Many sheds, side doors, garden paths and rented yards have no mains outlet, and running a cable costs more than the light. Their owners want a solar floodlight with two lamps, which they can put up in a few minutes. It should come on when someone walks up after dark. The best direction for the sun is rarely the one that needs lighting, so the panel and each lamp must be aimed separately, by hand, and stay as set.

It hangs outdoors on a masonry or timber wall, in sun and driving rain, from -10 to 40 °C. It must fit the narrow strip between a door and a window. The owner must be able to replace the battery with an ordinary screwdriver.

The maker moulds plastic and rubber goods and assembles them by hand. It has no two-shot presses and no plastic welders.

| Target | Value |
|---|---|
| Volume | 100,000 a year |
| Factory cost | at most €10 |
| Mass | at most 750 g |
| Width, at any setting | at most 300 mm |
| Projection from the wall, at any setting | at most 210 mm |
| Full light | at least 250 lm, for 2 h from a full battery |
| Light earned by 2 h of full sun | at least 20 min at full |
| Panel aim | tilt 60°, turn 30° each way |
| Lamp aim, each | up and down 60° in all, sideways 40° |
| Holding | twice the part's own weight; a hand moves it with at most 1 N·m |
| Hand push on the panel's edge or a lamp's end | 50 N without breaking |
| Motion sensing | a person at 5 m |
| Protection | IP44 |
| Wall screws | 4 mm, heads up to 8 mm across and 3.1 mm high, spacing up to 2 mm off |

---

### What two hours of light costs in cells and silicon

I plan on 3.8 W in the LEDs, so 250 lm needs 66 lm/W out of the lenses. Each head takes 0.63 A at about 3 V, or 1.9 W. With a driver efficiency of about 86%, the battery gives 4.4 W.

Two hours then need 8.8 Wh. One 1,500 mAh cell holds 5.6 Wh and lasts 1.3 h. Two 18650 cells in parallel hold 3.7 V × 3 Ah = 11.1 Wh and last 2.5 h.

Twenty minutes at full light take 1.5 Wh, so two hours of sun must bring about 0.2 A. Eleven solar cells in series give 5.5 V, which leaves 1.3 V above a full battery for a diode and a linear charger; nine would leave 0.3 V. Each cell is two halves of 11 × 34.5 mm, 7.6 cm² together, and at 35 mA/cm² gives 0.27 A. That is a 1.5 W panel. A 2 W one would need a third more silicon, and the price aim decides against it.

Ordinary cells may not be charged below 0 °C, so in frost two hours of sun would earn no light at all. I specify 1,500 mAh cells that together may be charged at 0.27 A down to -10 °C, and set the charger's cold limit there. An ordinary pack would be harmed by such charging, so the instructions name the pack to buy as a replacement. A label inside the cover must name it too; the model does not have it yet.

### Two lamps within 300 mm, a panel clear of the wall

The base is 99 mm across and a head is 123 mm long. Heads at the sides of the base would make the light about 345 mm wide. I put them in front of it instead, on a cross barrel whose axis is 81 mm from the wall, so that they overlap the base. The widest setting is then about 270 mm, with the heads swung out 14°.

A panel fixed to the base would face wherever the wall faces. A separate panel on a cable needs a second mounting. So the panel stands above the base on a link with two crossed joints. Its tilt axis is 65.5 mm from the wall. Tilted 80° and turned 45°, the panel's rear corner clears the wall by about 9 mm; an axis at 50 mm would drive it into the wall. The panel reaches farthest out at about 14° of tilt and 45° of turn, where one corner is 184 mm from the wall.

### One joint, used six times

The panel and each head need two axes. A ball joint gives both in one piece, but has no stop against twisting the leads off. Toothed joints hold well, but only in steps. I use plain friction pivots, all built alike.

A 10.8 mm stud with two keys turns in a socket. The keys meet webs at the ends of travel, and the leads run through one key. A tapping screw and a steel washer draw the halves together on an O-ring, squeezed from 2.5 to 1.95 mm. Plastic faces clamped directly would lose their grip as they creep; here 0.1 mm of creep takes less than a fifth of the 0.55 mm squeeze. The same stock ring keeps rain out, which saves a piece at every joint. A horn on the stud keeps the washer from turning, so aiming cannot loosen the screw. The stud ends 0.7 mm short of the washer, so the screw sets the friction.

A 50 N push at a head's tip acts up to 118 mm from the root of the barrel's stud, a moment of 5.9 N·m. The keyed section has a second moment of about 1,470 mm⁴ across the keys and 800 mm⁴ the other way. That gives 30 to 40 MPa, depending on tilt, against about 42 MPa at yield for ASA, without the notch at the 0.6 mm root fillet or the heat of the sun.

### A base that senses through its own wall

An infrared sensor needs a window, and the window needs a seal. A 5.8 GHz radar module sees through the 2 mm plastic front. It sits 4.9 mm in front of the cells, so the battery does not screen its antenna. With the panel nearly upright, its lower edge hangs in front of the radar, and the range must be tested there.

The battery lies upright in ribs, with the control board beside it. The model's board carries only the switch and the battery socket yet: charger, LED driver and a circuit that tells darkness by the panel's voltage are still to be added. The rear cover comes off with four screws; the battery then unplugs and lifts out. Two keyholes in the cover take the wall screws. The lower eye is 3 mm longer, for badly spaced holes, and a third screw through a tab below the base stops the light from lifting off. A lid keeps water and screw heads away from the battery.

### Heads without a heat sink

Each head holds two 90 × 16 mm LED bars behind a white reflector and a clear lens. Aluminium backs would cool them better, but their 2 mm floors alone would add about 58 g for the pair, and the price aim rules them out too. I keep plastic backs and run the 1.5 W bars at 0.95 W. How hot they get at 40 °C has yet to be worked out.

Only the backs are handed. Lens, reflector, gasket and elbow fit both sides, which saves four moulds.

### Plastics for sun and rain

The rigid black mouldings are ASA, which stands sunlight better than ABS and can be solvent-cemented; without welders, that is how the keyhole lid, mast cap and screw collar are fixed. The lenses are polycarbonate, which takes tapping screws with less risk of cracking than acrylic. Without two-shot presses, the seals are separate pieces: EPDM O-rings, and silicone for the button and lens gaskets.

The solar laminate is bedded in elastic polyurethane. Over 50 K, tray and laminate move about 78 mm × 50 × 75 × 10⁻⁶ = 0.3 mm against each other at each end, and the 1 mm bond line takes that in shear.

### What the moulds ask for

At 100,000 a year, injection moulds with slides pay for themselves. Walls are mostly 2 mm, with about 1° of draft. Two slides meeting on the housing's middle plane form its front and three pivots. The gaskets and the button are compression-moulded, with flash lines away from the sealing faces. The washers are stamped and tumbled. Cells, LED bars, laminate, radar, O-rings and screws are bought.

### Leads first, caps last

Panel and heads are built as units. Their leads are threaded through link, elbows and housing before each joint closes, and each pivot screw is run in until its joint slips at 0.5 to 0.7 N·m. The spare lead is drawn into the base and the caps go on. Button, radar, board and battery follow from behind, and the cover closes the base.

### Check against the brief

- **Factory cost:** not costed; parts and labour must be priced before release. The 1.5 W panel, plastic backs, shared head pieces and stock friction rings serve it; the cells for frost cost more than ordinary ones.
- **Mass:** met, 660 g of 750 g.
- **Width and projection:** met, about 270 and 184 mm at the worst settings, against 300 and 210 mm.
- **Light:** 250 lm is to be tested. Running time is met by calculation at room temperature, 2.5 h; in frost the cells give less, and it is to be tested.
- **Sun:** met by calculation with the cells between -10 and 45 °C. 0.54 Ah at 3.7 V is 2.0 Wh, or 27 min before charging losses. If frost pulls the cells down to 3.3 V, it is 1.8 Wh, or 24 min; what a cold pack gives back is to be tested. The charger must read the pack's thermistor and stop outside these limits; at 40 °C a black base in full sun will pass 45 °C, so the cells need a higher limit, or the base a paler colour or shade.
- **Aim:** met. The panel tilts 80° and turns 45° each way; the heads tilt 80° and swing 50°. The brief asks for 60° and 30°, and 60° and 40°.
- **Holding:** to be tested. The screws set slip at 0.5 to 0.7 N·m, but the rings relax with time. The panel's weight gives about 0.15 kg × 9.8 × 0.06 m = 0.09 N·m.
- **50 N push:** not shown. The link and the housing's studs are the weak places: I estimate about 40 MPa in each, with the push on a panel corner or a lamp's tip against the stops, close to yield. Notches and heat come on top, so both need a larger section or a stronger plastic before the test.
- **Motion at 5 m, IP44 and weather:** to be tested.
- **Wall screws:** met, with 3 mm of spacing error allowed and 4 mm of depth for the heads. Fitting within a few minutes is to be timed.
- **Battery change:** met, with four screws and a plug, once the light is off the wall.

Some weak spots stay open. An empty battery needs about 11 h of full sun. The plastic is up to about 6 mm thick where studs join the housing, and may sink; it must be cored there without weakening the studs. With several joints at their far ends, the panel can touch a head; closer stops or a longer link must prevent it. The cover's seal has little squeeze to spare once it has crept, and needs a thicker cord or a stiffer rim.

design.py (build123d, millimetres) builds the pieces and their assembly, and ends with product, the parts list, where each made piece names the folder of its shop programs. Its other words: bodies: what moves as one, the first standing still; joins: how the copies of a body hold; joints: a tree, each at 0 in the pose drawn; stops: copies that meet at the end of a range; followers: pushed along until they touch; cables: drawn only; order: each copy with the way it comes from, and how far; show: about six seconds of the product at work; stands: false if it is held, hung or bolted down; mounted: what a wall, door or bench holds; in_place: wound, tied or threaded where it sits; yearly: how many are made in a year; spec: the ratings, loads, sizes and flows of such a product. Part 1 of 2:

FILE: design.py
"""Twin-head solar floodlight with a radar sensor. Pieces are drawn with x right, y up and z away from the wall."""
from math import copysign, cos, radians, sin, tan

from build123d import *

WALL, DRAFT, RIB = 2.0, 1.0, 1.1

# Pose and travel of the joints, in degrees
PANEL_TILT, PANEL_SWIVEL, HEAD_TILT, HEAD_SWING = 47, -1.5, -7.5, 11
PANEL_TILTS, PANEL_SWIVELS, HEAD_TILTS, HEAD_SWINGS = (0, 80), (-45, 45), (-20, 60), (0, 50)

# Friction pivots: a stud with two stop keys turns in a socket. A screw draws a washer, keyed on the stud's horn, onto the socket's hub,
# and so squeezes an O-ring between the two faces; the stud ends short of the washer, so that the screw sets the friction
PANEL_SIZE, HEAD_SIZE = (18, 6.5), (15, 10)  # bore of the O-ring, height of the hub
GAP, PLAY, TAKE_UP, STUD_R, KEY_R, ROOT_FILLET, WEB_ANGLE, PIVOT_WALL, FLOOR = 0.3, 0.15, 0.7, 5.4, 7.4, 0.6, 30, 3.3, 5.2
RING_CORD, GROOVE_W, GROOVE_H, PILOT_R, PILOT_DEPTH = 2.5, 3, 1.65, 1.72, 2.3
WASHER_R, WASHER_T, WASHER_HOLE, NOTCH_X, NOTCH_W, NOTCH_CORNER = 9, 1.5, 4.3, 4.4, 5.9, 0.75
HORN_X, HORN_W = NOTCH_X + 2 * PLAY, NOTCH_W - 2 * PLAY
WIRE_D, WIRE_R, WIRE_SLOT, WIRE_SEAL = 1.1, 5.2, (3.5, 2.1), (3.6, 2.2, 4)
SEAT, BOND, PLUG_GRIP = 3.0, 0.05, 0.2  # caps: depth of the seat, room for cement, oversize of those that pull out

# Housing
BASE_R, RIM_H, RIM_WALL, FACE_SLOPE, BASE_HEIGHT = 49.5, 13.5, 2.2, 6, 75.5
STEP_H, STEP_Y, STEP_ANGLE = 0.6, -7.5, 28
BAND_W, BAND_END, BAND_CORNER, BAND_DRAFT, BAND_Z, BAND_SLOPE, BAND_CROWN = 44.4, 46.5, 38.5, 3, 39.5, 8.5, 200
MAST_W, MAST_FOOT, MAST_TOP, MAST_RING = 16, 52, 44, 8
MAST_BORE, SADDLE, GUSSET_T, GUSSET_CORE = 11.3, 3.2, 7.7, (46, 50.6)
KNUCKLE_R, KNUCKLE_BORE, KNUCKLE_Y, KNUCKLE_Z, KNUCKLE_END = 15, 13.2, 40, 65.5, 14.5
ARM_W, BARREL_R, BARREL_Y, BARREL_Z, HOOD_R, HOOD_ANGLE = 34, 12, -17.5, 81, 13.8, 35
BUTTON_AT, BUTTON_R, BUTTON_TOP, DOT_R, DOT_H, SKIRT_R, BUTTON_SEAT = (33, 2.5), 7, 17, 3, 0.3, 9.5, 11

# Inside of the base
CASE_SCREWS, CASE_SEAT, CASE_BOSS = [(x, y) for x in (-24.5, 24.5) for y in (-29.5, 29.5)], 2.5, 5
CASE_SEAL, CASE_GLAND = (5, 1.5), 1.2  # O-rings that seal the screw holes, and their room
BOARD_SCREWS, BOARD_Z, BOARD_T = [(34, 17), (35, -13)], 5, 1.6
BOARD_LEFT, BOARD_BOTTOM, BOARD_TOP, BOARD_R = 19.5, -17, 25, 43.2  # the battery lifts out past the board
PAD_X, PAD_Y, PAD_PITCH, TERMINALS = 21.5, 22.5, 3.7, {"panel": 0, "radar": 2, "right": 5, "left": 7}  # one row of wire pads, and the first of each lead
SOCKET_X, SOCKET, PLUG, PLUG_OUT, PLUG_PITCH, SOCKET_GRIP = 26.5, (7.9, 6, 4.8), (5.8, 6.8, 3.6), 2, 2, 0.02  # JST PH, three poles
CELL_D, PACK_L, PACK_SPARE, PACK_Z, RIB_X = 18.8, 69, 2, 10.3, 8.6  # two sleeved 18650 cells
RADAR_W, RADAR_T, RADAR_Y, RADAR_Z = 20, 2.5, 18, 34
SWITCH_H, SWITCH_STROKE, BUTTON_GAP, SKIRT_SQUEEZE = 4.3, 0.25, 0.3, 0.9
SEAL_BORE, SEAL_CORD, LIP_H = 90, 2.5, 5.5
THUMB_AT, THUMB_ANGLE, THUMB_OUT = -50, 16, 3  # the cover's key and thumb lip
KEYHOLES, KEYHOLE_EYE, KEYHOLE_RISE, KEYHOLE_SLACK = (-21, 15), 10, 9.5, 3  # for 4 mm screws with heads to 8 x 3.1
WELL_W, WELL_L, WELL_H, WELL_WALL, LID_W, LID_T = 16, 63, 6, 1.5, 26, 1.5
TAB_Y, TAB_W, TAB_T, WALL_SCREW = -55.5, 14, 3, 4.3
PAD, END_PAD, PAD_CORNER = (24, 60, 4), (24, 10, 3), 3

# Link and panel
LINK_X, LINK_L, LINK_TOP, LINK_CUP, NECK_R, NECK_Y = 4, 31.5, 3.2, 17, 7.5, -5
DUCT_AT, DUCT = (8.1, -7.5), (4.2, 3.1)  # wire passage through the neck, open at the rear as a drain
TRAY_W, TRAY_H, TRAY_T, TRAY_DRAFT, TRAY_CHAMFER, TRAY_REACH, TRAY_LUG = 162, 86, 9, 5, 0.4, 28, 11
TRAY_RIBS, TRAY_BED, BOND_LINE, WEEP_R = (28.8, 20.6), (150, 74), 1, 0.55  # pitches over the lug, the sealant's dam and the bond over it, the lug's drain
COLLAR_WELL, COLLAR_DEPTH, COLLAR_HOLE = 5.7, 7.3, 4.3
GATE_FLAT = 0.5  # a flat on the collar's skirt keeps the gate's stub clear of the link's bore
LAMINATE, LAMINATE_Z, LAMINATE_T, COLUMNS, CELL_PITCH, CELL_W, CELL_L, BUSBAR = (155, 79), 5.8, 2.5, 11, 14, 11, 34.5, 2.2

# Elbows and heads
ELBOW_X, ELBOW_END, ELBOW_DROP, LUG_R, LUG_BORE, CAP_R, CAP_T = 31, 43, 12.5, 11.5, 9.7, 10.8, 1.5
STUB_CORE, STUB_CORE_Y = (9, 2, 3.5), -9.4  # cores out the corners between an elbow's barrel and its stub
HEAD_DROP, LUG_X, LUG_REACH, LUG_L, WINDOW_Y, WINDOW_Z = 20, 22.7, 18, 17.7, -6, -3.5
HEAD_PLAN = (83.5, 66.5, 119, 4.5)  # inner width, outer width, length, point
BACK_H, BACK_RIM, CHANNEL, CHANNEL_Z, TONGUE, TONGUE_H, GASKET_T = 6, 4.4, (1.1, 3.3), 3.1, (1.6, 2.8), 1.1, 2.4
GASKET_BODY, GASKET_HOLLOW, BEAD_W, BEAD_TAPER = (2, 1.4), (1, 0.8), 0.8, 14  # the gasket's section: width and height of body and hollow, and its bead
LENS_PLAN, LENS_FRONT, LENS_SLOPE, LENS_RIM = (54.5, 55, 110.5, 4), (4.4, 0, 37.8), 13, 1.3
LENS_SCREWS, LENS_SEAT, LENS_BOSS, FLANGE_T = [(x, side * y) for x, y in ((13, 33.2), (110.5, 24.5)) for side in (1, -1)], 2, 2.8, 1.5
EYE_R, EYE_T, EYE_SEAT, EYE_WEB = (1.3, 2.4), 1.3, 3.5, 1.5  # the gasket's eyes round the lens screws
HUMP_FOOT, HUMP_PLAN, HUMP_FRONT, HUMP_SLOPE, HUMP_WALL, BAR_DEPTH = (60.5, 54, 101, 0), (54, 47, 97, 0), (6.3, 0, 25), 7.4, 1.3, 3.1
HUMP_X = 5.2  # the hump's foot; the flange ends here too, which leaves room for the gate's stub
BAR_X, BAR_Y, BAR_L, BAR_W, BAR_T, LIT_L, LIT_W, LIT_PLAY, BEVEL = 47.5, 10.6, 90, 16, 1, 86, 7.4, 0.5, 2
BAR_PAD, BAR_PLAY, BAR_POCKET = (-31.5, 7), 0.1, 0.8  # solder pads on the front of a bar, and its pocket in the ribs
CROSS_RIBS, LONG_RIBS, WIRE_ROOM = (12.7, 32.7, 53, 73, 93), (-21, -9.5, 9.5, 21), 2.5


def rise(run, angle=DRAFT):
    return run * tan(radians(angle))


def span(travel):
    return travel[1] - travel[0]


def middle(travel):
    return sum(travel) / 2


def pivot(origin, axis, wires):
    """A pivot's frame: on the face that bears the stud, z along the stud, x toward the wires."""
    return Location(Plane(origin, x_dir=wires, z_dir=axis))


MAST_AXIS, BARREL_AXIS = Pos(0, KNUCKLE_Y, KNUCKLE_Z), Pos(0, BARREL_Y, BARREL_Z)
LINK_PIVOT = pivot((0, 0, 0), (1, 0, 0), (0, 0, 1))
SWIVEL_PIVOT = pivot((LINK_X, LINK_TOP + GAP, LINK_L), (0, -1, 0), (0, 0, -1))
TRAY_PIVOT = pivot((0, -TRAY_LUG, -TRAY_REACH), (0, -1, 0), (0, 0, -1))
ELBOW_PIVOT = pivot((ARM_W / 2, 0, 0), (1, 0, 0), (0, -1, 0))
STUB_PIVOT = pivot((ELBOW_X, -ELBOW_DROP, 0), (0, -1, 0), (1, 0, 0))
LUG_AXIS = Pos(LUG_X, HEAD_DROP - ELBOW_DROP, -LUG_REACH)
LUG_PIVOT = LUG_AXIS * Rot(0, -middle(HEAD_SWINGS), 0) * pivot((0, 0, 0), (0, -1, 0), (1, 0, 0))
MAST_PIVOT = MAST_AXIS * Rot(-middle(PANEL_TILTS), 0, 0) * LINK_PIVOT
ARM_PIVOTS = [BARREL_AXIS * Rot(middle(HEAD_TILTS), turn, 0) * ELBOW_PIVOT for turn in (0, 180)]
MAST_MOUTH = MAST_AXIS * Rot(0, -90, 0)
LUG_WINDOW = Pos(LUG_X, WINDOW_Y, WINDOW_Z) * Rot(0, 0, 90)
LENS_FACE, HUMP_FACE = Pos(LENS_FRONT) * Rot(0, LENS_SLOPE, 0), Pos(HUMP_FRONT) * Rot(0, HUMP_SLOPE, 0)
BARS = [HUMP_FACE * Pos(BAR_X, y, -BAR_DEPTH) for y in (BAR_Y, -BAR_Y)]
LINK_BARREL, ELBOW_BARREL, LUG_TOP = KNUCKLE_END - CAP_T - GAP, ELBOW_END - ARM_W / 2 - GAP, HEAD_DROP - ELBOW_DROP - GAP
ON_FLOOR = (Align.CENTER, Align.CENTER, Align.MIN)


def turned(*outline):
    """A solid about z through points (radius, z)."""
    with BuildPart() as body:
        with BuildSketch(Plane.XZ):
            Polygon(*outline, align=None)
        revolve(axis=Axis.Z)
    return body.part


def post(radius, start, end, draft=DRAFT):
    """A round post along z that narrows from start to end."""
    return turned((0, start), (radius, start), (radius - rise(abs(end - start), draft), end), (0, end))


def slab(width, length, height, radius=0.3):
    with BuildPart() as body:
        with BuildSketch():
            RectangleRounded(width, length, radius)
        extrude(amount=height)
    return body.part


def key(radius, angle, height):
    with BuildPart() as body:
        with BuildSketch():
            with BuildLine():
                arc = CenterArc((0, 0), radius, -angle / 2, angle)
                Polyline(arc @ 1, (0, 0), arc @ 0)
            make_face()
        extrude(amount=height, taper=0.6)
    return body.part


def keyed(height, angle, play=0.0):
    with BuildPart() as body:
        add(post(STUD_R + play, 0, height, 0.6))
        with PolarLocations(0, 2):
            add(key(KEY_R + play, angle, height))
    return body.part


def horn_top(size):
    return size[1] + WASHER_T + 0.3


def stud(size, travel):
    """One key runs on as a horn, which keeps the washer from turning and carries the leads past it."""
    with BuildPart() as body:
        add([keyed(horn_top(size), 180 - WEB_ANGLE - span(travel)), post(KEY_R + 2 * ROOT_FILLET, 0, -1, 0)])
        fillet([edge for wire in body.faces().filter_by(Plane.XY).sort_by(Axis.Z)[1].inner_wires() for edge in wire.edges()], ROOT_FILLET)
        with BuildSketch(Plane.XY.offset(size[1] - TAKE_UP)):
            Circle(WASHER_R)
            with Locations((HORN_X, 0)):
                Rectangle(KEY_R, HORN_W, align=(Align.MIN, Align.CENTER), mode=Mode.SUBTRACT)
        extrude(amount=horn_top(size), mode=Mode.SUBTRACT)
    return body.part


def wire_slot(depth):
    """A slot for two leads; a wire seal wedges in its taper."""
    with BuildPart() as body:
        with BuildSketch():
            SlotOverall(*WIRE_SLOT, rotation=90)
        extrude(amount=-depth, taper=DRAFT)
    return body.part


def stud_holes(size):
    """Blind pilot for the pivot screw, a slot for the leads through the horn and a blind core in the other key."""
    top = horn_top(size)
    with BuildPart() as body:
        add(post(PILOT_R, size[1] - TAKE_UP, -PILOT_DEPTH, 0.6))
        add([Pos(WIRE_R, 0, top) * wire_slot(top + PIVOT_WALL + 1), Pos(-WIRE_R, 0, top) * wire_slot(top)])
    return body.part


def socket_holes(size):
    """Bore for the stud, the arcs in which its keys travel from web to web, and the O-ring's groove."""
    ring, hub = size
    inner, outer, floor = ring / 2, ring / 2 + GROOVE_W, GAP + GROOVE_H
    with BuildPart() as body:
        add([keyed(hub, 180 - WEB_ANGLE, PLAY), turned((inner, 0), (outer, 0), (outer, floor), (inner, floor))])
    return body.part


def socket_room(size, bore, length):
    """The inside of a knuckle over its hub, with a seat for a cap in the mouth. A wide knuckle is cored out round the hub."""
    hub, mouth, wall = size[1], GAP + length, bore - 0.3
    cored = bore > WASHER_R + WALL
    floor = FLOOR if cored else hub
    trough = [(WASHER_R + 0.2, hub), (WASHER_R + 0.3, floor)] * cored
    return turned((0, hub), *trough, (wall - rise(mouth - SEAT - floor), floor), (wall, mouth - SEAT), (bore, mouth - SEAT), (bore + rise(SEAT), mouth), (0, mouth))


def make_washer():
    """Its notch sits on the stud's horn."""
    with BuildPart() as washer:
        with BuildSketch():
            Circle(WASHER_R)
            Circle(WASHER_HOLE / 2, mode=Mode.SUBTRACT)
            with Locations((NOTCH_X, 0)):
                RectangleRounded(WASHER_R, NOTCH_W, NOTCH_CORNER, align=(Align.MIN, Align.CENTER), mode=Mode.SUBTRACT)
        extrude(amount=WASHER_T)
    return washer.part


def lug(radius, reach, low, high, start=0):
    """A lug under z = start, round about an axis along y at z = -reach."""
    root, tip = radius + rise(reach + start) + 0.002, (radius * cos(radians(DRAFT)), -reach - radius * sin(radians(DRAFT)))
    with BuildPart() as body:
        with BuildSketch(Plane.XZ.offset(-high)):
            with BuildLine():
                Polyline(tip, (root, start), (-root, start), (-tip[0], tip[1]))
                ThreePointArc(tip, (0, -reach - radius), (-tip[0], tip[1]))
            make_face()
        extrude(amount=high - low, dir=(0, -1, 0))
    return body.part


def dish(inset=0.0, lift=0.0):
    radius, edge = BASE_R - inset * RIM_WALL / WALL, RIM_H - inset + lift
    with BuildPart() as body:
        with BuildSketch(Plane.XZ) as section:
            Polygon((0, 0), (radius, 0), (radius - rise(edge, 2 * DRAFT), edge), (0, edge + rise(radius, FACE_SLOPE)), align=None)
            fillet(section.vertices().sort_by(Axis.Y)[2], 1 - inset / 4)
        revolve(axis=Axis.Z)
    return body.part


def band(inset=0.0):
    """The raised body: sloping sides, arched ends and a crowned front that leans out toward the mast."""
    def plan(half, end, corner):
        with BuildSketch() as outline:
            with BuildLine():
                for way in (1, -1):
                    ThreePointArc((half, way * corner), (0, way * end), (-half, way * corner))
                    Line((way * half, corner), (way * half, -corner))
            make_face()
            fillet(outline.vertices(), 5 - inset)
        return outline.sketch

    low, high = RIM_H - 3, BAND_Z + 10
    with BuildPart() as body:
        for z in (low, high):
            with BuildSketch(Plane.XY.offset(z)):
                add(plan(BAND_W / 2 - inset - rise(z, BAND_DRAFT), BAND_END - inset - rise(z), BAND_CORNER - inset / 2 + rise(z)))
        loft(ruled=True)
        with Locations(Pos(0, 0, BAND_Z) * Rot(BAND_SLOPE, 0, 0) * Pos(0, 0, -BAND_CROWN) * Rot(90, 0, 0)):
            Cylinder(BAND_CROWN - inset, 200, mode=Mode.INTERSECT)
        if not inset:
            fillet(body.faces().filter_by(GeomType.CYLINDER).sort_by(SortBy.AREA)[-1].edges(), 1.2)
    return body.part


def mast(inset=0.0):
    """The rib that rises from the arm to the panel's knuckle."""
    root = BAND_Z - 8
    with BuildPart() as body:
        with BuildSketch(Plane.YZ):
            Polygon((-9, root), (MAST_TOP - inset, root), (MAST_TOP - inset - 1, KNUCKLE_Z - inset),
                    (KNUCKLE_Y - KNUCKLE_R + 3, KNUCKLE_Z - inset), (-8, MAST_FOOT - inset), align=None)
        extrude(amount=MAST_W, both=True, taper=DRAFT)
        with BuildSketch(Plane.XY.offset(root)):
            Rectangle(MAST_W - 2 * inset, 120)
        extrude(amount=40, taper=4, mode=Mode.INTERSECT)
        if inset:
            with Locations(MAST_AXIS * Rot(0, 90, 0)):
                Cylinder(KNUCKLE_R + 0.4 + inset * SADDLE / WALL, 40, mode=Mode.SUBTRACT)
    return body.part


def arm(inset=0.0):
    """The arm that ends in the hooded cross barrel."""
    def on(radius, angle):
        return BARREL_Y + radius * cos(radians(angle)), BARREL_Z + radius * sin(radians(angle))

    root, nose = BAND_Z - 10, BARREL_R - inset
    top, bottom, flare = on(nose, DRAFT), on(nose, 180 - DRAFT), rise(BARREL_Z - root)
    with BuildPart() as body:
        with BuildSketch(Plane.YZ):
            with BuildLine():
                Polyline(top, (top[0] + flare, root), (bottom[0] - flare, root), bottom)
                ThreePointArc(bottom, on(nose, 90), top)
            make_face()
            if not inset:
                with BuildLine():
                    Polyline(on(HOOD_R, HOOD_ANGLE), on(nose / 2, 90), on(HOOD_R, -60))
                    ThreePointArc(on(HOOD_R, -60), on(HOOD_R, 0), on(HOOD_R, HOOD_ANGLE))
                make_face()
        extrude(amount=ARM_W / 2, both=True, taper=0 if inset else 0.6)
        if inset:
            with BuildSketch(Plane.XY.offset(root)):
                Rectangle(ARM_W - 2 * inset * PIVOT_WALL / WALL, 120)
            extrude(amount=70, taper=0.6, mode=Mode.INTERSECT)
    return body.part


def housing_room(inset=WALL):
    with BuildPart() as body:
        for part in (dish, band, mast, arm):
            add(part(inset))
    return body.part


def mast_window():
    """One slot leads the wires from the mast into its knuckle, and a blind one cores out the saddle."""
    with BuildPart() as body:
        with BuildSketch(Plane.XY.offset(KNUCKLE_Z - KNUCKLE_R - 8)):
            with Locations(*[(-PIVOT_WALL - 0.75, KNUCKLE_Y - below) for below in (1.5, 10.5)]):
                Rectangle(1.7, 5)
        extrude(amount=13, taper=0.6)
    return body.part


def mast_bore():
    return MAST_MOUTH * turned((0, PIVOT_WALL), (MAST_BORE - 0.3, PIVOT_WALL), (MAST_BORE - 0.3, MAST_RING - SEAT),
                               (MAST_BORE, MAST_RING - SEAT), (MAST_BORE, MAST_RING), (0, MAST_RING))


def cradle():
    """Ribs that hold the battery, with a flat at each of its ends, and the radar module well in front of it."""
    pack_top, pocket = PACK_Z + CELL_D, PACK_L + PACK_SPARE
    with BuildPart() as body:
        with BuildSketch(Plane.XY.offset(PACK_Z + 6)):
            for side in (1, -1):
                with Locations((side * RIB_X, 25), (side * RIB_X, -55)):
                    Rectangle(RIB, 50)
            with Locations((0, PACK_SPARE / 2)), GridLocations(2 * RIB_X, pocket + RIB + 0.2, 2, 2):
                Rectangle(6, RIB + 0.2)
        extrude(amount=35, taper=-0.6)
        with BuildSketch(Plane.XY.offset(RADAR_Z - 2)):
            with Locations(*[(side * (RIB_X + 8), RADAR_Y) for side in (1, -1)]):
                Rectangle(16, RIB)
        extrude(amount=20, taper=-0.6)
        add(band(WALL / 2), mode=Mode.INTERSECT)
        for width, length, y, top in ((BAND_W, pocket, PACK_SPARE / 2, pack_top), (RADAR_W + 0.3, RADAR_W + 0.3, RADAR_Y, RADAR_Z + RADAR_T)):
            with BuildSketch(Plane.XY.offset(top)):
                with Locations((0, y)):
                    Rectangle(width, length)
            extrude(amount=-CELL_D, taper=-0.6, mode=Mode.SUBTRACT)
    return body.part


def bosses():
    """Bosses for the cover and the board, the button's seat, and ribs that keep the cover's seal in place."""
    with BuildPart() as body:
        for spots, radius, foot in ((CASE_SCREWS, 3.9, CASE_BOSS), (BOARD_SCREWS, 2.3, BOARD_Z + BOARD_T), ([BUTTON_AT], SKIRT_R, BUTTON_SEAT)):
            with Locations(*spots):
                add(post(radius, foot, BUTTON_TOP, -DRAFT))
        with BuildSketch(Plane.XY.offset(LIP_H - 0.3)):
            with PolarLocations(SEAL_BORE / 2 + 3.2, 12, 15):
                Rectangle(5, RIB)
        extrude(amount=RIM_H, taper=-DRAFT)
        add(dish(WALL / 2), mode=Mode.INTERSECT)
    return body.part


def rim_notch():
    """Takes the cover's thumb lip, so that the cover goes on one way only; its inner edge is bevelled for the seal."""
    bore, roof, arc = BASE_R - RIM_WALL, WALL + 0.1, THUMB_ANGLE + 1
    with BuildPart() as body:
        with BuildSketch(Rot(0, 0, THUMB_AT - arc / 2) * Plane.XZ.location):
            Polygon((bore - 0.5, 0), (BASE_R + 1, 0), (BASE_R + 1, roof), (bore + 0.5, roof), (bore - 0.5, roof + 0.8), align=None)
        revolve(axis=Axis.Z, revolution_arc=arc)
    return body.part


def housing_holes():
    return [*[Pos(spot) * post(1.16, CASE_BOSS, 12.8, 0.6) for spot in CASE_SCREWS],
            *[Pos(spot) * post(0.88, BOARD_Z + BOARD_T, 13.6, 0.6) for spot in BOARD_SCREWS],
            Pos(BUTTON_AT) * post(BUTTON_R + 0.3, BUTTON_SEAT, BUTTON_TOP), rim_notch(),
            post(BASE_R - RIM_WALL + 0.6, 0, WALL, 20)]  # lead-in for the cover's seal

def make_housing():
    with BuildPart() as housing:
        add(dish(lift=STEP_H))
        with BuildSketch():
            Polygon((0, STEP_Y), (60, STEP_Y + rise(60, STEP_ANGLE)), (0, 120), (-60, STEP_Y + rise(60, STEP_ANGLE)), align=None)
        extrude(amount=30, mode=Mode.INTERSECT)
        for part in (dish, band, mast, arm):
            add(part())
        with BuildSketch():  # a wall screw through this tab keeps the light from lifting off its keyholes
            with Locations((0, TAB_Y + 2)):
                RectangleRounded(TAB_W, TAB_W + 4, 4)
            with Locations((0, TAB_Y)):
                Circle(WALL_SCREW / 2, mode=Mode.SUBTRACT)
        extrude(amount=TAB_T, taper=DRAFT)
        with BuildSketch(Plane.YZ):  # cored gusset behind the knuckle
            Polygon((MAST_TOP - 2, BAND_Z + 3), (MAST_TOP + 0.5, BAND_Z + 3), (KNUCKLE_Y + KNUCKLE_R - 2, KNUCKLE_Z - 10.5),
                    (KNUCKLE_Y + KNUCKLE_R - 0.5, KNUCKLE_Z - 2), (MAST_TOP - 2, KNUCKLE_Z), align=None)
        extrude(amount=GUSSET_T, both=True, taper=DRAFT)
        add(MAST_MOUTH * post(KNUCKLE_R, 0, MAST_RING))
        with BuildSketch(Plane.YZ.offset(-MAST_RING)):
            with Locations(GUSSET_CORE):
                Circle(1.6)
        extrude(amount=MAST_RING - 1.5, taper=DRAFT, mode=Mode.SUBTRACT)
        add(MAST_PIVOT * post(KNUCKLE_R + 0.4, 0, MAST_W, -DRAFT), mode=Mode.SUBTRACT)
        add([housing_room(), mast_bore(), mast_window()], mode=Mode.SUBTRACT)
        add([cradle(), bosses()])
        add(housing_holes(), mode=Mode.SUBTRACT)
        for place, size, travel in ((MAST_PIVOT, PANEL_SIZE, PANEL_TILTS), *[(place, HEAD_SIZE, HEAD_TILTS) for place in ARM_PIVOTS]):
            add(place * stud(size, travel))
            add(place * stud_holes(size), mode=Mode.SUBTRACT)
    return housing.part


def well_plan(grow=0.0):
    with BuildSketch(mode=Mode.PRIVATE) as outline:
        RectangleRounded(WELL_W + 2 * grow, WELL_L + 2 * grow, 3 + grow)
    return outline.sketch


def make_cover():
    """Rear cover with a sealing lip, a thumb lip, and two keyholes in a well; the lower eye is long, for wall screws that are off their pitch."""
    edge, lip = BASE_R - RIM_WALL - 0.25, SEAL_BORE / 2 + 0.25
    with BuildPart() as cover:
        add(turned((0, 0), (edge, 0), (edge, WALL), (lip + 0.03, WALL), (lip - 0.03, LIP_H), (lip - 1.4, LIP_H), (lip - 1.5, WALL), (0, WALL)))
        with BuildSketch():
            with PolarLocations(BASE_R - THUMB_OUT, 1, THUMB_AT):
                RectangleRounded(4 * THUMB_OUT, edge * radians(THUMB_ANGLE), 2)
        extrude(amount=WALL)
        with BuildSketch(Plane.XY.offset(WALL)):
            add(well_plan())
            add(well_plan(-WELL_WALL), mode=Mode.SUBTRACT)
        extrude(amount=WELL_H - WALL, taper=DRAFT)
        with BuildSketch():
            with Locations((0, KEYHOLES[0])):
                SlotCenterToCenter(KEYHOLE_SLACK, KEYHOLE_EYE, rotation=90)
            with Locations((0, KEYHOLES[1])):
                Circle(KEYHOLE_EYE / 2)
            for y, length in zip(KEYHOLES, (KEYHOLE_RISE + KEYHOLE_SLACK, KEYHOLE_RISE)):
                with Locations((0, y + length / 2)):
                    SlotCenterToCenter(length, WALL_SCREW, rotation=90)
        extrude(amount=WALL, mode=Mode.SUBTRACT)
        with Locations(*CASE_SCREWS):
            add([post(4.2, WALL, CASE_BOSS - CASE_GLAND), post(CASE_SEAL[0] / 2 + 0.05, WALL, CASE_BOSS)])
            add([post(3, 0, CASE_SEAT), post(1.55, 0, CASE_BOSS, 0)], mode=Mode.SUBTRACT)
    return cover.part


def make_lid():
    """Roofs the keyholes' well, so that neither water nor a wall screw gets to the battery; its skirt is cemented round the well."""
    with BuildPart() as lid:
        with BuildSketch():
            RectangleRounded(LID_W, WELL_L + 4, PAD_CORNER)
        extrude(amount=LID_T)
        with BuildSketch():
            add(well_plan(1.2))
            add(well_plan(), mode=Mode.SUBTRACT)
        extrude(amount=-2, taper=DRAFT)
    return lid.part


def make_pad():
    return slab(*PAD, PAD_CORNER)  # closed-cell foam: presses both cells into their ribs


def make_end_pad():
    return slab(*END_PAD, PAD_CORNER)  # takes up the spare length of the battery's pocket


def make_button():
    """Silicone boot: its skirt is squeezed between housing and board, and its top flexes to bring the pip onto the switch."""
    top, shoulder, inner = BUTTON_TOP - BOARD_Z - BOARD_T, BUTTON_SEAT - BOARD_Z - BOARD_T, BUTTON_R - 1.3
    foot, pip = -SKIRT_SQUEEZE, SWITCH_H + BUTTON_GAP
    with BuildPart() as button:
        add(turned((0, top), (BUTTON_R, top), (BUTTON_R, shoulder), (SKIRT_R, shoulder), (SKIRT_R, foot), (SKIRT_R - 2, foot),
                   (SKIRT_R - 2, shoulder - 1.5), (inner, shoulder - 1), (inner, top - 1), (DOT_R, top - 1), (2.5, pip), (0, pip)))
        fillet(button.edges().sort_by(Axis.Z)[-1], 0.8)
        add(post(DOT_R, top, top + DOT_H, 30))
    return button.part


def make_board():
    """The bare control board."""
    with BuildPart() as board:
        with BuildSketch():
            Circle(BOARD_R)
            with Locations((BOARD_LEFT, BOARD_BOTTOM)):
                Rectangle(BOARD_R, BOARD_TOP - BOARD_BOTTOM, align=Align.MIN, mode=Mode.INTERSECT)
            with Locations(*BOARD_SCREWS):
                Circle(1.25, mode=Mode.SUBTRACT)
        extrude(amount=BOARD_T)
    return board.part


def duct():
    with BuildPart() as body:
        with BuildSketch(Plane.XY.offset(-KNUCKLE_R)):
            with Locations(DUCT_AT):
                SlotOverall(*DUCT, rotation=90)
        extrude(amount=KNUCKLE_R + LINK_L - KNUCKLE_BORE + 2, taper=0.6)
    return body.part


def neck_core():
    """Cores out the neck."""
    with BuildPart() as body:
        for y, depth in ((NECK_Y + 3.6, 11), (NECK_Y - 3, 7.5)):
            add(Pos(LINK_X - NECK_R, y, LINK_L / 2) * Rot(0, 90, 0) * post(1.4, 0, depth))
    return body.part


def make_link():
    end, cup_end = GAP + LINK_BARREL, GAP + LINK_CUP
    with BuildPart() as link:
        with Locations((LINK_X, NECK_Y, 0)):
            Cylinder(NECK_R, LINK_L, align=ON_FLOOR)
        with BuildSketch(Plane.YZ.offset(LINK_X)):  # the neck's upper half is square and flares into the barrel
            Polygon((NECK_Y, 0), (11, 0), (11, 9.5), (LINK_TOP - 0.2, KNUCKLE_R + 1.3), (LINK_TOP - 0.2, LINK_L), (NECK_Y, LINK_L), align=None)
        extrude(amount=NECK_R - 0.1, both=True, taper=DRAFT)
        add(LINK_PIVOT * post(KNUCKLE_R + 0.4, GAP, -NECK_R, -DRAFT), mode=Mode.SUBTRACT)
        add([LINK_PIVOT * post(KNUCKLE_R, LINK_X, to, 0.6) for to in (GAP, end)])
        add(SWIVEL_PIVOT * post(KNUCKLE_R, GAP, cup_end, 0))
        for place, length in ((LINK_PIVOT, LINK_BARREL), (SWIVEL_PIVOT, LINK_CUP)):
            add([place * socket_room(PANEL_SIZE, KNUCKLE_BORE, length), place * socket_holes(PANEL_SIZE)], mode=Mode.SUBTRACT)
        add([duct(), neck_core()], mode=Mode.SUBTRACT)
    return link.part


def cap(radius, skirt, height):
    """A cap whose skirt goes into a knuckle's mouth at z = 0. Those over a pivot screw are elastic: they are pushed in and peel out."""
    inner, under = skirt - 1.3, height - CAP_T
    return turned((0, height), (radius - rise(height) - 0.3, height), (radius - rise(height), height - 0.3), (radius, 0), (skirt, 0), (skirt, 0.7 - SEAT),
                  (skirt - 0.3, 0.2 - SEAT), (inner, 0.2 - SEAT), (inner - rise(under + SEAT), under), (0, under))


def make_knuckle_cap():
    with BuildPart() as lid:
        add(cap(KNUCKLE_R - 0.1, KNUCKLE_BORE + PLUG_GRIP, CAP_T))
        add(post(4.3, CAP_T, CAP_T - 0.3), mode=Mode.SUBTRACT)
    return lid.part


def make_mast_cap():
    return cap(KNUCKLE_R - 0.1, MAST_BORE - BOND, KNUCKLE_END - MAST_RING)


def make_small_cap():
    return cap(CAP_R, LUG_BORE + PLUG_GRIP, CAP_T)


def make_collar():
    """Closes the swivel knuckle flush, and leaves a well over its screw; the floor of the well covers the leads."""
    skirt, well, depth = KNUCKLE_BORE - BOND, COLLAR_WELL, COLLAR_DEPTH
    with BuildPart() as collar:
        add(turned((well, -0.3), (11.5, -0.3), (11.5, 0), (skirt - 0.4, 0), (skirt, -0.4), (skirt, -SEAT), (skirt - 1.4, -SEAT), (skirt - 1.5, -1.8), (well + 1.3, -1.8),
                   (well + 1.3 - rise(depth), -depth), (COLLAR_HOLE, -depth), (COLLAR_HOLE, 1 - depth), (well - rise(depth), 1 - depth)))
        split(bisect_by=Plane.YZ.offset(skirt - GATE_FLAT), keep=Keep.BOTTOM)
    return collar.part


def tray_room():
    with BuildPart() as body:
        with BuildSketch(Plane.XY.offset(TRAY_T)):
            RectangleRounded(TRAY_W - 2 * WALL, TRAY_H - 2 * WALL, 1)
        extrude(amount=WALL - TRAY_T, taper=TRAY_DRAFT)
        add(lug_room(KNUCKLE_R - WALL, TRAY_REACH, -TRAY_LUG + PIVOT_WALL, TRAY_LUG - WALL))
        with Locations((0, 1.3 + PIVOT_WALL - TRAY_LUG, -TRAY_REACH - KNUCKLE_R)):
            add(post(WEEP_R, WALL + 0.5, 0))
    return body.part


def lug_room(radius, reach, low, high):
    with BuildPart() as body:
        add(lug(radius, reach, low, high, WALL))
        with BuildSketch(Plane.XY.offset(WALL)):
            with Locations((0, (low + high) / 2)):
                Rectangle(60, high - low)
        extrude(amount=-reach - radius - 2 * WALL, taper=0.6, mode=Mode.INTERSECT)
    return body.part


def tray_ribs():
    """The laminate lies on the ribs; the dam round them is lower by the bond line."""
    with BuildPart() as body:
        with BuildSketch(Plane.XY.offset(LAMINATE_Z - BOND_LINE)):
            Rectangle(*TRAY_BED)
            offset(amount=-RIB, mode=Mode.SUBTRACT)
        extrude(amount=WALL + BOND_LINE - LAMINATE_Z, taper=-DRAFT)
        with BuildSketch(Plane.XY.offset(LAMINATE_Z)):
            with GridLocations(TRAY_RIBS[0], 0, 4, 1):
                Rectangle(RIB, TRAY_BED[1] - 1.6 * RIB)
            with GridLocations(0, TRAY_RIBS[1], 1, 2):
                Rectangle(TRAY_BED[0] - 1.6 * RIB, RIB)
        extrude(amount=WALL - LAMINATE_Z, taper=-DRAFT)
    return body.part


def make_tray():
    with BuildPart() as tray:
        with BuildSketch(Plane.XY.offset(TRAY_T)):
            RectangleRounded(TRAY_W, TRAY_H, 1.5)
        extrude(amount=-TRAY_T - 0.3, taper=TRAY_DRAFT)
        chamfer(tray.edges().group_by(Axis.Z)[-1], TRAY_CHAMFER)
        for way in (1, -1):  # the back falls away from the lug
            split(bisect_by=Plane(Pos(0, 0, -0.25) * Rot(0.7 * way, 0, 0)), keep=Keep.TOP)
        add(split(lug(KNUCKLE_R, TRAY_REACH, -TRAY_LUG, TRAY_LUG + 1, 1), Plane(Pos(0, TRAY_LUG) * Rot(90 - DRAFT, 0, 0)), mode=Mode.PRIVATE))
        add(tray_room(), mode=Mode.SUBTRACT)
        add([tray_ribs(), TRAY_PIVOT * stud(PANEL_SIZE, PANEL_SWIVELS)])
        add(TRAY_PIVOT * stud_holes(PANEL_SIZE), mode=Mode.SUBTRACT)
    return tray.part


def make_elbow():
    with BuildPart() as elbow:
        add(ELBOW_PIVOT * post(BARREL_R, GAP, GAP + ELBOW_BARREL, 0))
        add([STUB_PIVOT * post(LUG_R, 0, -ELBOW_DROP, 0), STUB_PIVOT * stud(HEAD_SIZE, HEAD_SWINGS)])
        add([ELBOW_PIVOT * socket_room(HEAD_SIZE, LUG_BORE, ELBOW_BARREL), ELBOW_PIVOT * socket_holes(HEAD_SIZE),
             STUB_PIVOT * stud_holes(HEAD_SIZE)], mode=Mode.SUBTRACT)
        with BuildSketch(*[Plane((ELBOW_X, STUB_CORE_Y, side * LUG_R), x_dir=(1, 0, 0), z_dir=(0, 0, side)) for side in (1, -1)]):
            SlotOverall(*STUB_CORE[:2])
        extrude(amount=-STUB_CORE[2], taper=DRAFT, mode=Mode.SUBTRACT)
    return elbow.part


def head_plan(plan=HEAD_PLAN, inset=0.0, radius=3.5):
    """The outline of a head, from its wide inner end at x = 0 to its blunt point."""
    inner, outer, length, point = plan
    with BuildSketch() as outline:
        Polygon((0, inner / 2), (0, -inner / 2), (length, -outer / 2), *[(length + point, 0)] * bool(point), (length, outer / 2), align=None)
        if inset:
            offset(amount=-inset, kind=Kind.INTERSECTION)
        fillet(outline.vertices(), max(radius - inset, 0.6))
    return outline.sketch


def head_ring(insets, start, end, taper=0):
    with BuildPart() as body:
        with BuildSketch(Plane.XY.offset(start)):
            add(head_plan(inset=insets[0]))
            add(head_plan(inset=insets[1]), mode=Mode.SUBTRACT)
        extrude(amount=end - start, taper=taper)
    return body.part


def lug_pocket():
    """Hollow of a head's lug, with a boss for the wire seal."""
    with BuildPart() as body:
        with BuildSketch(Plane.XY.offset(WALL)):
            with Locations((LUG_X, LUG_TOP - LUG_L / 2)):
                RectangleRounded(2 * LUG_R - 4, LUG_L - 4, 1)
        extrude(amount=-LUG_REACH, taper=DRAFT)
        add(LUG_PIVOT * post(LUG_R, 0, LUG_L, 0), mode=Mode.SUBTRACT)
        with BuildSketch(LUG_WINDOW * Pos(-1, 0)):
            RectangleRounded(WIRE_SLOT[1] + 4.4, WIRE_SLOT[0] + 2.4, 1)
        extrude(amount=-LUG_R / 2, taper=-DRAFT, mode=Mode.SUBTRACT)
        add(LUG_WINDOW * wire_slot(LUG_REACH + WINDOW_Z - LUG_BORE + 1))
    return body.part


def back_ribs():
    """Ribs that stiffen a head's back and lug. The bars lie in pockets of the cross ribs, between end stops; wires pass over the long ribs."""
    bars, thick, stop = Plane(HUMP_FACE).offset(-BAR_DEPTH - BAR_T), RIB + 0.4, 10
    stops = [(x, y) for x in (CROSS_RIBS[0] - stop / 2, CROSS_RIBS[-1] + stop / 2) for y in LONG_RIBS[1:3]]
    with BuildPart() as ribs:
        for spots, sides, top in (([(60, y) for y in LONG_RIBS], (120, thick), -WIRE_ROOM), ([(x, 0) for x in CROSS_RIBS], (thick, 80), BAR_POCKET), (stops, (stop, thick), BAR_POCKET)):
            with BuildSketch(Plane.XY.offset(WALL)):
                with Locations(*spots):
                    Rectangle(*sides)
            add(split(extrude(amount=HUMP_FRONT[2], taper=0.6, mode=Mode.PRIVATE), bars.offset(top), Keep.BOTTOM, mode=Mode.PRIVATE))
        with BuildSketch(*[bar * Pos(0, 0, -BAR_T) for bar in BARS]):
            Rectangle(BAR_L + 2 * BAR_PLAY, BAR_W + 2 * BAR_PLAY)
        extrude(amount=BAR_T, taper=-HUMP_SLOPE - DRAFT, mode=Mode.SUBTRACT)
        with BuildPart(mode=Mode.INTERSECT):
            with BuildSketch(Plane.XY.offset(WALL)):
                add(head_plan(inset=BACK_RIM - 0.5))
            extrude(amount=BACK_H - FLANGE_T - WALL)
            add(hump_inside(0.25))
    return ribs.part


def eyes(radius, web):
    """An eye round each lens screw, on a web from the gasket's loop."""
    with BuildSketch(mode=Mode.PRIVATE) as outline:
        with Locations(*LENS_SCREWS):
            Circle(radius)
        with Locations(*[(x, y + copysign(5, y)) for x, y in LENS_SCREWS]):
            Rectangle(web, 10)
        add(head_plan(inset=middle(CHANNEL)), mode=Mode.INTERSECT)
    return outline.sketch


def make_right_back():
    flange = BACK_H - FLANGE_T
    with BuildPart() as back:
        with BuildSketch(Plane.XY.offset(BACK_H)):
            add(head_plan())
        extrude(amount=-BACK_H, taper=DRAFT)
        fillet(back.edges().group_by(Axis.Z)[0], 1)
        with BuildSketch(Plane.XY.offset(BACK_H)):
            add(head_plan(inset=BACK_RIM))
        extrude(amount=WALL - BACK_H, taper=DRAFT, mode=Mode.SUBTRACT)
        add(head_ring(CHANNEL, CHANNEL_Z, BACK_H), mode=Mode.SUBTRACT)
        add([back_ribs(), Pos(LUG_X, 0) * lug(LUG_R, LUG_REACH, LUG_TOP - LUG_L, LUG_TOP)])
        add([lug_pocket(), LUG_PIVOT * socket_room(HEAD_SIZE, LUG_BORE, LUG_L), LUG_PIVOT * socket_holes(HEAD_SIZE)], mode=Mode.SUBTRACT)
        with Locations(*LENS_SCREWS):
            add(post(3.9, WALL, flange))
            add([post(2.3, 0, LENS_SEAT), post(1.25, 0, flange, 0)], mode=Mode.SUBTRACT)
        with BuildSketch(Plane.XY.offset(EYE_SEAT)):
            add(eyes(EYE_R[1] + 0.4, EYE_WEB + 0.6))
        extrude(amount=BACK_H, mode=Mode.SUBTRACT)
    return back.part


def make_left_back():
    return mirror(make_right_back(), Plane.XZ)


def make_gasket():
    """30 Shore A. The lens's tongue presses a bead on a hollow loop, which gives so easily that lens and back stay shut between their screws.
    The lens's bosses squeeze the eyes, whose bores clear the screws' threads."""
    def loop(width, end, start=0, taper=0):
        return head_ring((middle(CHANNEL) - width / 2, middle(CHANNEL) + width / 2), start, end, taper)

    seat = EYE_SEAT - CHANNEL_Z
    with BuildPart() as gasket:
        add([loop(*GASKET_BODY), loop(BEAD_W, GASKET_T, GASKET_BODY[1], BEAD_TAPER)])
        with BuildSketch(Plane.XY.offset(seat)):
            add(eyes(EYE_R[1] - 0.5, EYE_WEB))
        extrude(amount=BACK_H - FLANGE_T - EYE_SEAT)
        add(loop(*GASKET_HOLLOW), mode=Mode.SUBTRACT)
        with Locations(*LENS_SCREWS):
            add(post(EYE_R[1], seat, seat + EYE_T, 0))
            add(post(EYE_R[0], 0, GASKET_T, 0), mode=Mode.SUBTRACT)
    return gasket.part


def wedge(*sections):
    """A body through outlines, each given with its place."""
    with BuildPart() as body:
        for place, outline in sections:
            with BuildSketch(place):
                add(outline)
        loft(ruled=True)
    return body.part


def lens_body(inset=0.0):
    rim = [(Pos(0, 0, z), head_plan(inset=inset * TONGUE[1] / WALL)) for z in (BACK_H, BACK_H + LENS_RIM)]
    return wedge(*rim, (LENS_FACE * Pos(0, 0, -inset), head_plan(LENS_PLAN, 0.75 * inset)))

def lens_pilots():
    return [Pos(spot) * post(0.97, BACK_H - FLANGE_T, depth, 0.6) for spot, depth in zip(LENS_SCREWS, (18, 18, 11, 11))]


def make_lens():
    with BuildPart() as lens:
        add(lens_body())
        fillet(lens.faces().filter_by(GeomType.PLANE).sort_by(Axis.Z)[-1].edges(), 1.5)
        add(lens_body(WALL), mode=Mode.SUBTRACT)
        add(head_ring(TONGUE, BACK_H - TONGUE_H, BACK_H))
        with BuildPart():
            with BuildSketch(Plane.XY.offset(BACK_H)):
                with Locations(*LENS_SCREWS):
                    Circle(LENS_BOSS)
                with Locations(*[(x + way * LENS_BOSS, y) for (x, y), way in zip(LENS_SCREWS, (-1, -1, 1, 1))]):
                    Rectangle(4, RIB)  # holds the reflector down
            extrude(amount=24, taper=-0.6)
            add(lens_body(WALL / 2), mode=Mode.INTERSECT)
        with Locations(*LENS_SCREWS):
            add(post(LENS_BOSS, BACK_H, BACK_H - FLANGE_T))
        add(lens_pilots(), mode=Mode.SUBTRACT)
    return lens.part


def hump_inside(play=0.0):
    return wedge((Pos(HUMP_X, 0, BACK_H - FLANGE_T), head_plan(HUMP_FOOT, HUMP_WALL + play, 2.5)), (HUMP_FACE * Pos(0, 0, -HUMP_WALL), head_plan(HUMP_PLAN, HUMP_WALL + play, 2.5)))


def hump_room():
    """Inside the reflector only a frame round each slot comes down on a bar; beside it there is room for the leads and their solder."""
    with BuildPart() as body:
        add(hump_inside())
        with BuildSketch(*[bar * Pos(-WALL, 0) for bar in BARS]):
            Rectangle(LIT_L + 2 * (LIT_PLAY + RIB + WALL), LIT_W + 2 * (LIT_PLAY + RIB))
        extrude(amount=BAR_DEPTH, taper=-33, mode=Mode.SUBTRACT)
    return body.part


def make_reflector():
    with BuildPart() as reflector:
        add(wedge((Pos(HUMP_X, 0, BACK_H), head_plan(HUMP_FOOT, 0, 2.5)), (HUMP_FACE, head_plan(HUMP_PLAN, 0, 2.5))))
        fillet(reflector.faces().filter_by(GeomType.PLANE).sort_by(Axis.Z)[-1].edges(), 0.8)
        with BuildSketch(Plane.XY.offset(BACK_H)):
            add(head_plan(inset=BACK_RIM + 0.3))
            with Locations(*[(x, y + copysign(LENS_BOSS, y)) for x, y in LENS_SCREWS[:2]]):
                SlotCenterToCenter(2 * LENS_BOSS, 2 * LENS_BOSS + 0.4, rotation=90, mode=Mode.SUBTRACT)
            with Locations(*LENS_SCREWS[2:]):
                Circle(LENS_BOSS + 0.2, mode=Mode.SUBTRACT)
            Rectangle(HUMP_X, HEAD_PLAN[0], align=(Align.MIN, Align.CENTER), mode=Mode.SUBTRACT)
        extrude(amount=-FLANGE_T)
        add(hump_room(), mode=Mode.SUBTRACT)
        for bar in BARS:
            for z, flare in ((0, 0), (0.6, 0), (BAR_DEPTH, BEVEL)):
                with BuildSketch(bar * Pos(0, 0, z)):
                    Rectangle(LIT_L + 2 * (LIT_PLAY + flare), LIT_W + 2 * (LIT_PLAY + flare))
            loft(ruled=True, mode=Mode.SUBTRACT)
    return reflector.part


# Bought parts
def make_bar():
    with BuildPart() as bar:
        add([Pos(0, 0, -BAR_T) * slab(BAR_L, BAR_W, BAR_T), slab(LIT_L, LIT_W, 0.7, 0.8)])
    return bar.part


def make_battery():
    with BuildPart() as battery:
        with BuildSketch(Plane.XZ):
            SlotOverall(2 * CELL_D, CELL_D)
        extrude(amount=PACK_L / 2, both=True)
    return battery.part


def make_plug(under=0.0):
    return Pos(0, PLUG[1] / 2 - PLUG_OUT, (SOCKET[2] - PLUG[2]) / 2) * slab(PLUG[0] - under, *PLUG[1:])


def make_socket():
    with BuildPart() as socket:
        add(Pos(0, SOCKET[1] / 2) * slab(*SOCKET))
        add(make_plug(SOCKET_GRIP), mode=Mode.SUBTRACT)
    return socket.part


def make_wire_seal():
    with BuildPart() as seal:
        with BuildSketch():
            SlotOverall(*WIRE_SEAL[:2], rotation=90)
            SlotOverall(2 * WIRE_D, WIRE_D, rotation=90, mode=Mode.SUBTRACT)
        extrude(amount=-WIRE_SEAL[2])
    return seal.part


def make_sealant():
    """Fills the channel between the dam and the tray's wall, and the gap round the laminate up to its face."""
    with BuildPart() as bed:
        add(tray_room())
        split(bisect_by=Plane.XY.offset(LAMINATE_Z + LAMINATE_T), keep=Keep.BOTTOM)
        Box(TRAY_BED[0] - 1.4 * RIB, TRAY_BED[1] - 1.4 * RIB, 100, mode=Mode.SUBTRACT)
        add([tray_ribs(), Pos(0, 0, LAMINATE_Z) * slab(*LAMINATE, LAMINATE_T, 1)], mode=Mode.SUBTRACT)
    return bed.part


def make_switch():
    with BuildPart() as switch:
        add(slab(6, 6, SWITCH_H - 0.9))
        add(post(1.8, 1.5 - SWITCH_STROKE, SWITCH_H, 0), mode=Mode.SUBTRACT)
    return switch.part


def make_screw(d, length, head, height):
    return turned((0, -length), (0.1 * d, -length), (d / 2, 0.8 * d - length), (d / 2, 0), (head / 2, 0), (head / 2, 0.58 * height), (head / 3, height), (0, height))


def make_o_ring(bore, cord):
    with BuildPart() as ring:
        Torus((bore + cord) / 2, cord / 2)
    return ring.part


# Places in the product
BASE = Pos(0, 0, BASE_HEIGHT) * Rot(90, 0, 0)
LINK = BASE * MAST_AXIS * Rot(-PANEL_TILT, 0, 0)
TRAY = LINK * SWIVEL_PIVOT * Rot(0, 0, -PANEL_SWIVEL) * TRAY_PIVOT.inverse()
ELBOWS = [BASE * BARREL_AXIS * Rot(HEAD_TILT, turn, 0) for turn in (0, 180)]
HEADS = [BASE * BARREL_AXIS * Rot(HEAD_TILT, 0, 0) * Pos(side * ELBOW_X, -HEAD_DROP, 0) * Rot(0, side * HEAD_SWING, turn) * Pos(-LUG_X, 0, LUG_REACH) for side, turn in ((1, 0), (-1, 180))]
PIVOTS = [BASE * MAST_PIVOT, TRAY * TRAY_PIVOT, *[BASE * place for place in ARM_PIVOTS], *[elbow * STUB_PIVOT for elbow in ELBOWS]]
SIZES = [PANEL_SIZE] * 2 + [HEAD_SIZE] * 4
SWITCH = BASE * Pos(*BUTTON_AT, BOARD_Z + BOARD_T)
CONNECTOR = BASE * Pos(SOCKET_X, BOARD_BOTTOM, BOARD_Z + BOARD_T)
WINDOWS = [head * Pos(LUG_X, side * WINDOW_Y, WINDOW_Z) * Rot(0, 0, 90) for head, side in zip(HEADS, (1, -1))]
CELLS = [TRAY * Pos((column - (COLUMNS - 1) / 2) * CELL_PITCH, row * (CELL_L + BUSBAR) / 2, LAMINATE_Z + LAMINATE_T) for row in (1, -1) for column in range(COLUMNS)]

if __name__ == "__main__":
    lens, reflector, gasket, bar, elbow, small_cap = make_lens(), make_reflector(), make_gasket(), make_bar(), make_elbow(), make_small_cap()
    cell, washer, wire_seal = slab(CELL_W, CELL_L, 0.2), make_washer(), make_wire_seal()
    pivot_screw, long_screw = make_screw(4.2, 9.5, 8, 3.5), make_screw(4.2, 13, 8, 3.5)
    case_screw, small_screw, flip = make_screw(2.9, 9.5, 5.5, 2.4), make_screw(2.2, 8, 4.2, 1.8), Rot(180, 0, 0)
    assembly = Compound(children=[
        BASE * make_housing(),  # Housing-1
        BASE * make_cover(),  # Rear cover-1
        BASE * Pos(0, 0, WALL + SEAL_CORD / 2) * make_o_ring(SEAL_BORE, SEAL_CORD),  # Cover seal-1
        BASE * Pos(0, 0, WELL_H) * make_lid(),  # Keyhole lid-1
        BASE * Pos(0, 0, WELL_H + LID_T) * make_pad(),  # Battery pad-1
        BASE * Pos(0, 0, PACK_Z + CELL_D / 2) * make_battery(),  # Battery-1
        BASE * Pos(0, PACK_L / 2, PACK_Z + CELL_D / 2 + 2) * Rot(-90, 0, 0) * make_end_pad(),  # End pad-1
        CONNECTOR * make_plug(),  # Battery plug-1
        CONNECTOR * make_socket(),  # Battery socket-1
        BASE * Pos(0, RADAR_Y, RADAR_Z) * slab(RADAR_W, RADAR_W, RADAR_T),  # Radar module-1
        BASE * Pos(0, 0, BOARD_Z) * make_board(),  # Control board-1
        SWITCH * make_switch(),  # Switch-1
        SWITCH * post(1.75, 1.5, SWITCH_H, 0),  # Switch plunger-1
        SWITCH * make_button(),  # Button-1
        *[BASE * Pos(*spot, BOARD_Z) * flip * small_screw for spot in BOARD_SCREWS],  # Board screw
        *[BASE * Pos(*spot, CASE_SEAT) * flip * case_screw for spot in CASE_SCREWS],  # Case screw
        *[BASE * Pos(*spot, CASE_BOSS - CASE_GLAND / 2) * make_o_ring(*CASE_SEAL) for spot in CASE_SCREWS],  # Case screw seal
        BASE * MAST_MOUTH * Pos(0, 0, MAST_RING) * make_mast_cap(),  # Mast cap-1
        LINK * make_link(),  # Link-1
        LINK * LINK_PIVOT * Pos(0, 0, GAP + LINK_BARREL) * make_knuckle_cap(),  # Knuckle cap-1
        LINK * SWIVEL_PIVOT * Pos(0, 0, GAP + LINK_CUP) * make_collar(),  # Screw collar-1
        TRAY * make_tray(),  # Panel tray-1
        TRAY * make_sealant(),  # Panel sealant-1
        TRAY * Pos(0, 0, LAMINATE_Z) * slab(*LAMINATE, LAMINATE_T, 1),  # Solar laminate-1
        *[place * cell for place in CELLS],  # Solar cell
        *[place * elbow for place in ELBOWS],  # Elbow
        *[place * ELBOW_PIVOT * Pos(0, 0, GAP + ELBOW_BARREL) * small_cap for place in ELBOWS],  # Small cap
        *[place * STUB_PIVOT * Pos(0, 0, GAP + LUG_L) * small_cap for place in ELBOWS],  # Small cap
        HEADS[0] * make_right_back(),  # Right head back-1
        HEADS[1] * make_left_back(),  # Left head back-1
        *[head * place * bar for head in HEADS for place in BARS],  # LED bar
        *[head * reflector for head in HEADS],  # Reflector
        *[head * Pos(0, 0, CHANNEL_Z) * gasket for head in HEADS],  # Lens gasket
        *[head * lens for head in HEADS],  # Lens
        *[head * Pos(*spot, LENS_SEAT) * flip * small_screw for head in HEADS for spot in LENS_SCREWS],  # Lens screw
        *[place * Pos(0, 0, (GAP + GROOVE_H) / 2) * make_o_ring(PANEL_SIZE[0], RING_CORD) for place in PIVOTS[:2]],  # Panel friction ring
        *[place * Pos(0, 0, (GAP + GROOVE_H) / 2) * make_o_ring(HEAD_SIZE[0], RING_CORD) for place in PIVOTS[2:]],  # Head friction ring
        *[place * Pos(0, 0, hub) * washer for place, (_, hub) in zip(PIVOTS, SIZES)],  # Washer
        *[place * Pos(0, 0, PANEL_SIZE[1] + WASHER_T) * pivot_screw for place in PIVOTS[:2]],  # Pivot screw
        *[place * Pos(0, 0, HEAD_SIZE[1] + WASHER_T) * long_screw for place in PIVOTS[2:]],  # Head pivot screw
        *[place * Pos(WIRE_R, 0, hub - TAKE_UP) * wire_seal for place, (_, hub) in zip(PIVOTS[:4], SIZES)],  # Wire seal
        *[place * wire_seal for place in WINDOWS],  # Wire seal
    ])


def way(place, *local):
    """A direction of a frame, in the product."""
    return (place * Pos(local)).position - place.position


def copies(name, *numbers):
    return [f"{name}-{number}" for number in numbers]


def hinge(name, on, moves, number, axis, travel, pose, socket):
    return {"name": name, "type": "hinge", "on": on, "moves": moves, "at": PIVOTS[number - 1].position, "axis": axis,
            "range": [end - pose for end in travel], "holds_by": [RINGS[number - 1], socket]}


def put(names, place, sense, travel=30):
    return {"put": [names] if isinstance(names, str) else names, "from": way(place, 0, 0, sense), "travel": travel}


def pivot_steps(number, piece):
    """The leads are threaded through a pivot before it is closed; its screw is run in until the joint slips at 0.5 to 0.7 N m."""
    return [put(name, PIVOTS[number - 1], 1) for name in (piece, f"Washer-{number}", SCREWS[number - 1])]


def head_steps(number, back):
    head, corners = HEADS[number - 1], range(4 * number - 3, 4 * number + 1)
    front = (f"Wire seal-{4 + number}", f"Lens gasket-{number}", copies("LED bar", 2 * number - 1, 2 * number), f"Reflector-{number}", f"Lens-{number}")
    return [{"put": [back]}, *[put(names, head, 1) for names in front], put(copies("Lens screw", *corners), head, -1, 12)]


# Wiring, 26 AWG, led through the hollow joints
# The leads are cut 80 mm over length for fitting and slide in their seals; the surplus is drawn into the base before the caps go on
# A loop of 10 mm stays in each knuckle; the leads are drawn by the shortest way
def wire(colour, *legs):
    """A lead along legs of (body, frame, points in that frame)."""
    bodies, spots = zip(*[(body, (place * Pos(point)).position) for body, place, points in legs for point in points])
    steps = [(b - a).normalized() for a, b in zip(spots, spots[1:])]
    ways = [(a + b).normalized() for a, b in zip([steps[0], *steps], [*steps, steps[-1]])]
    return {"d": WIRE_D, "finish": f"{colour} plastic", "through": [list(stop) for stop in zip(bodies, spots, ways)]}


def through(body, number, beside, sense=1):
    top = horn_top(SIZES[number - 1])
    return body, PIVOTS[number - 1], [(WIRE_R, beside, -PIVOT_WALL - 1), (WIRE_R, beside, top), (WIRE_R + 1.5, beside, top + 0.9)][::sense]


def round_battery(end, z):
    """Round an end of the battery, clear of its way out."""
    return [(4, end * 39, z + 1), (17.5, end * 37.5, z), (19.6, end * 32, z), (19.7, end * 26, z)]
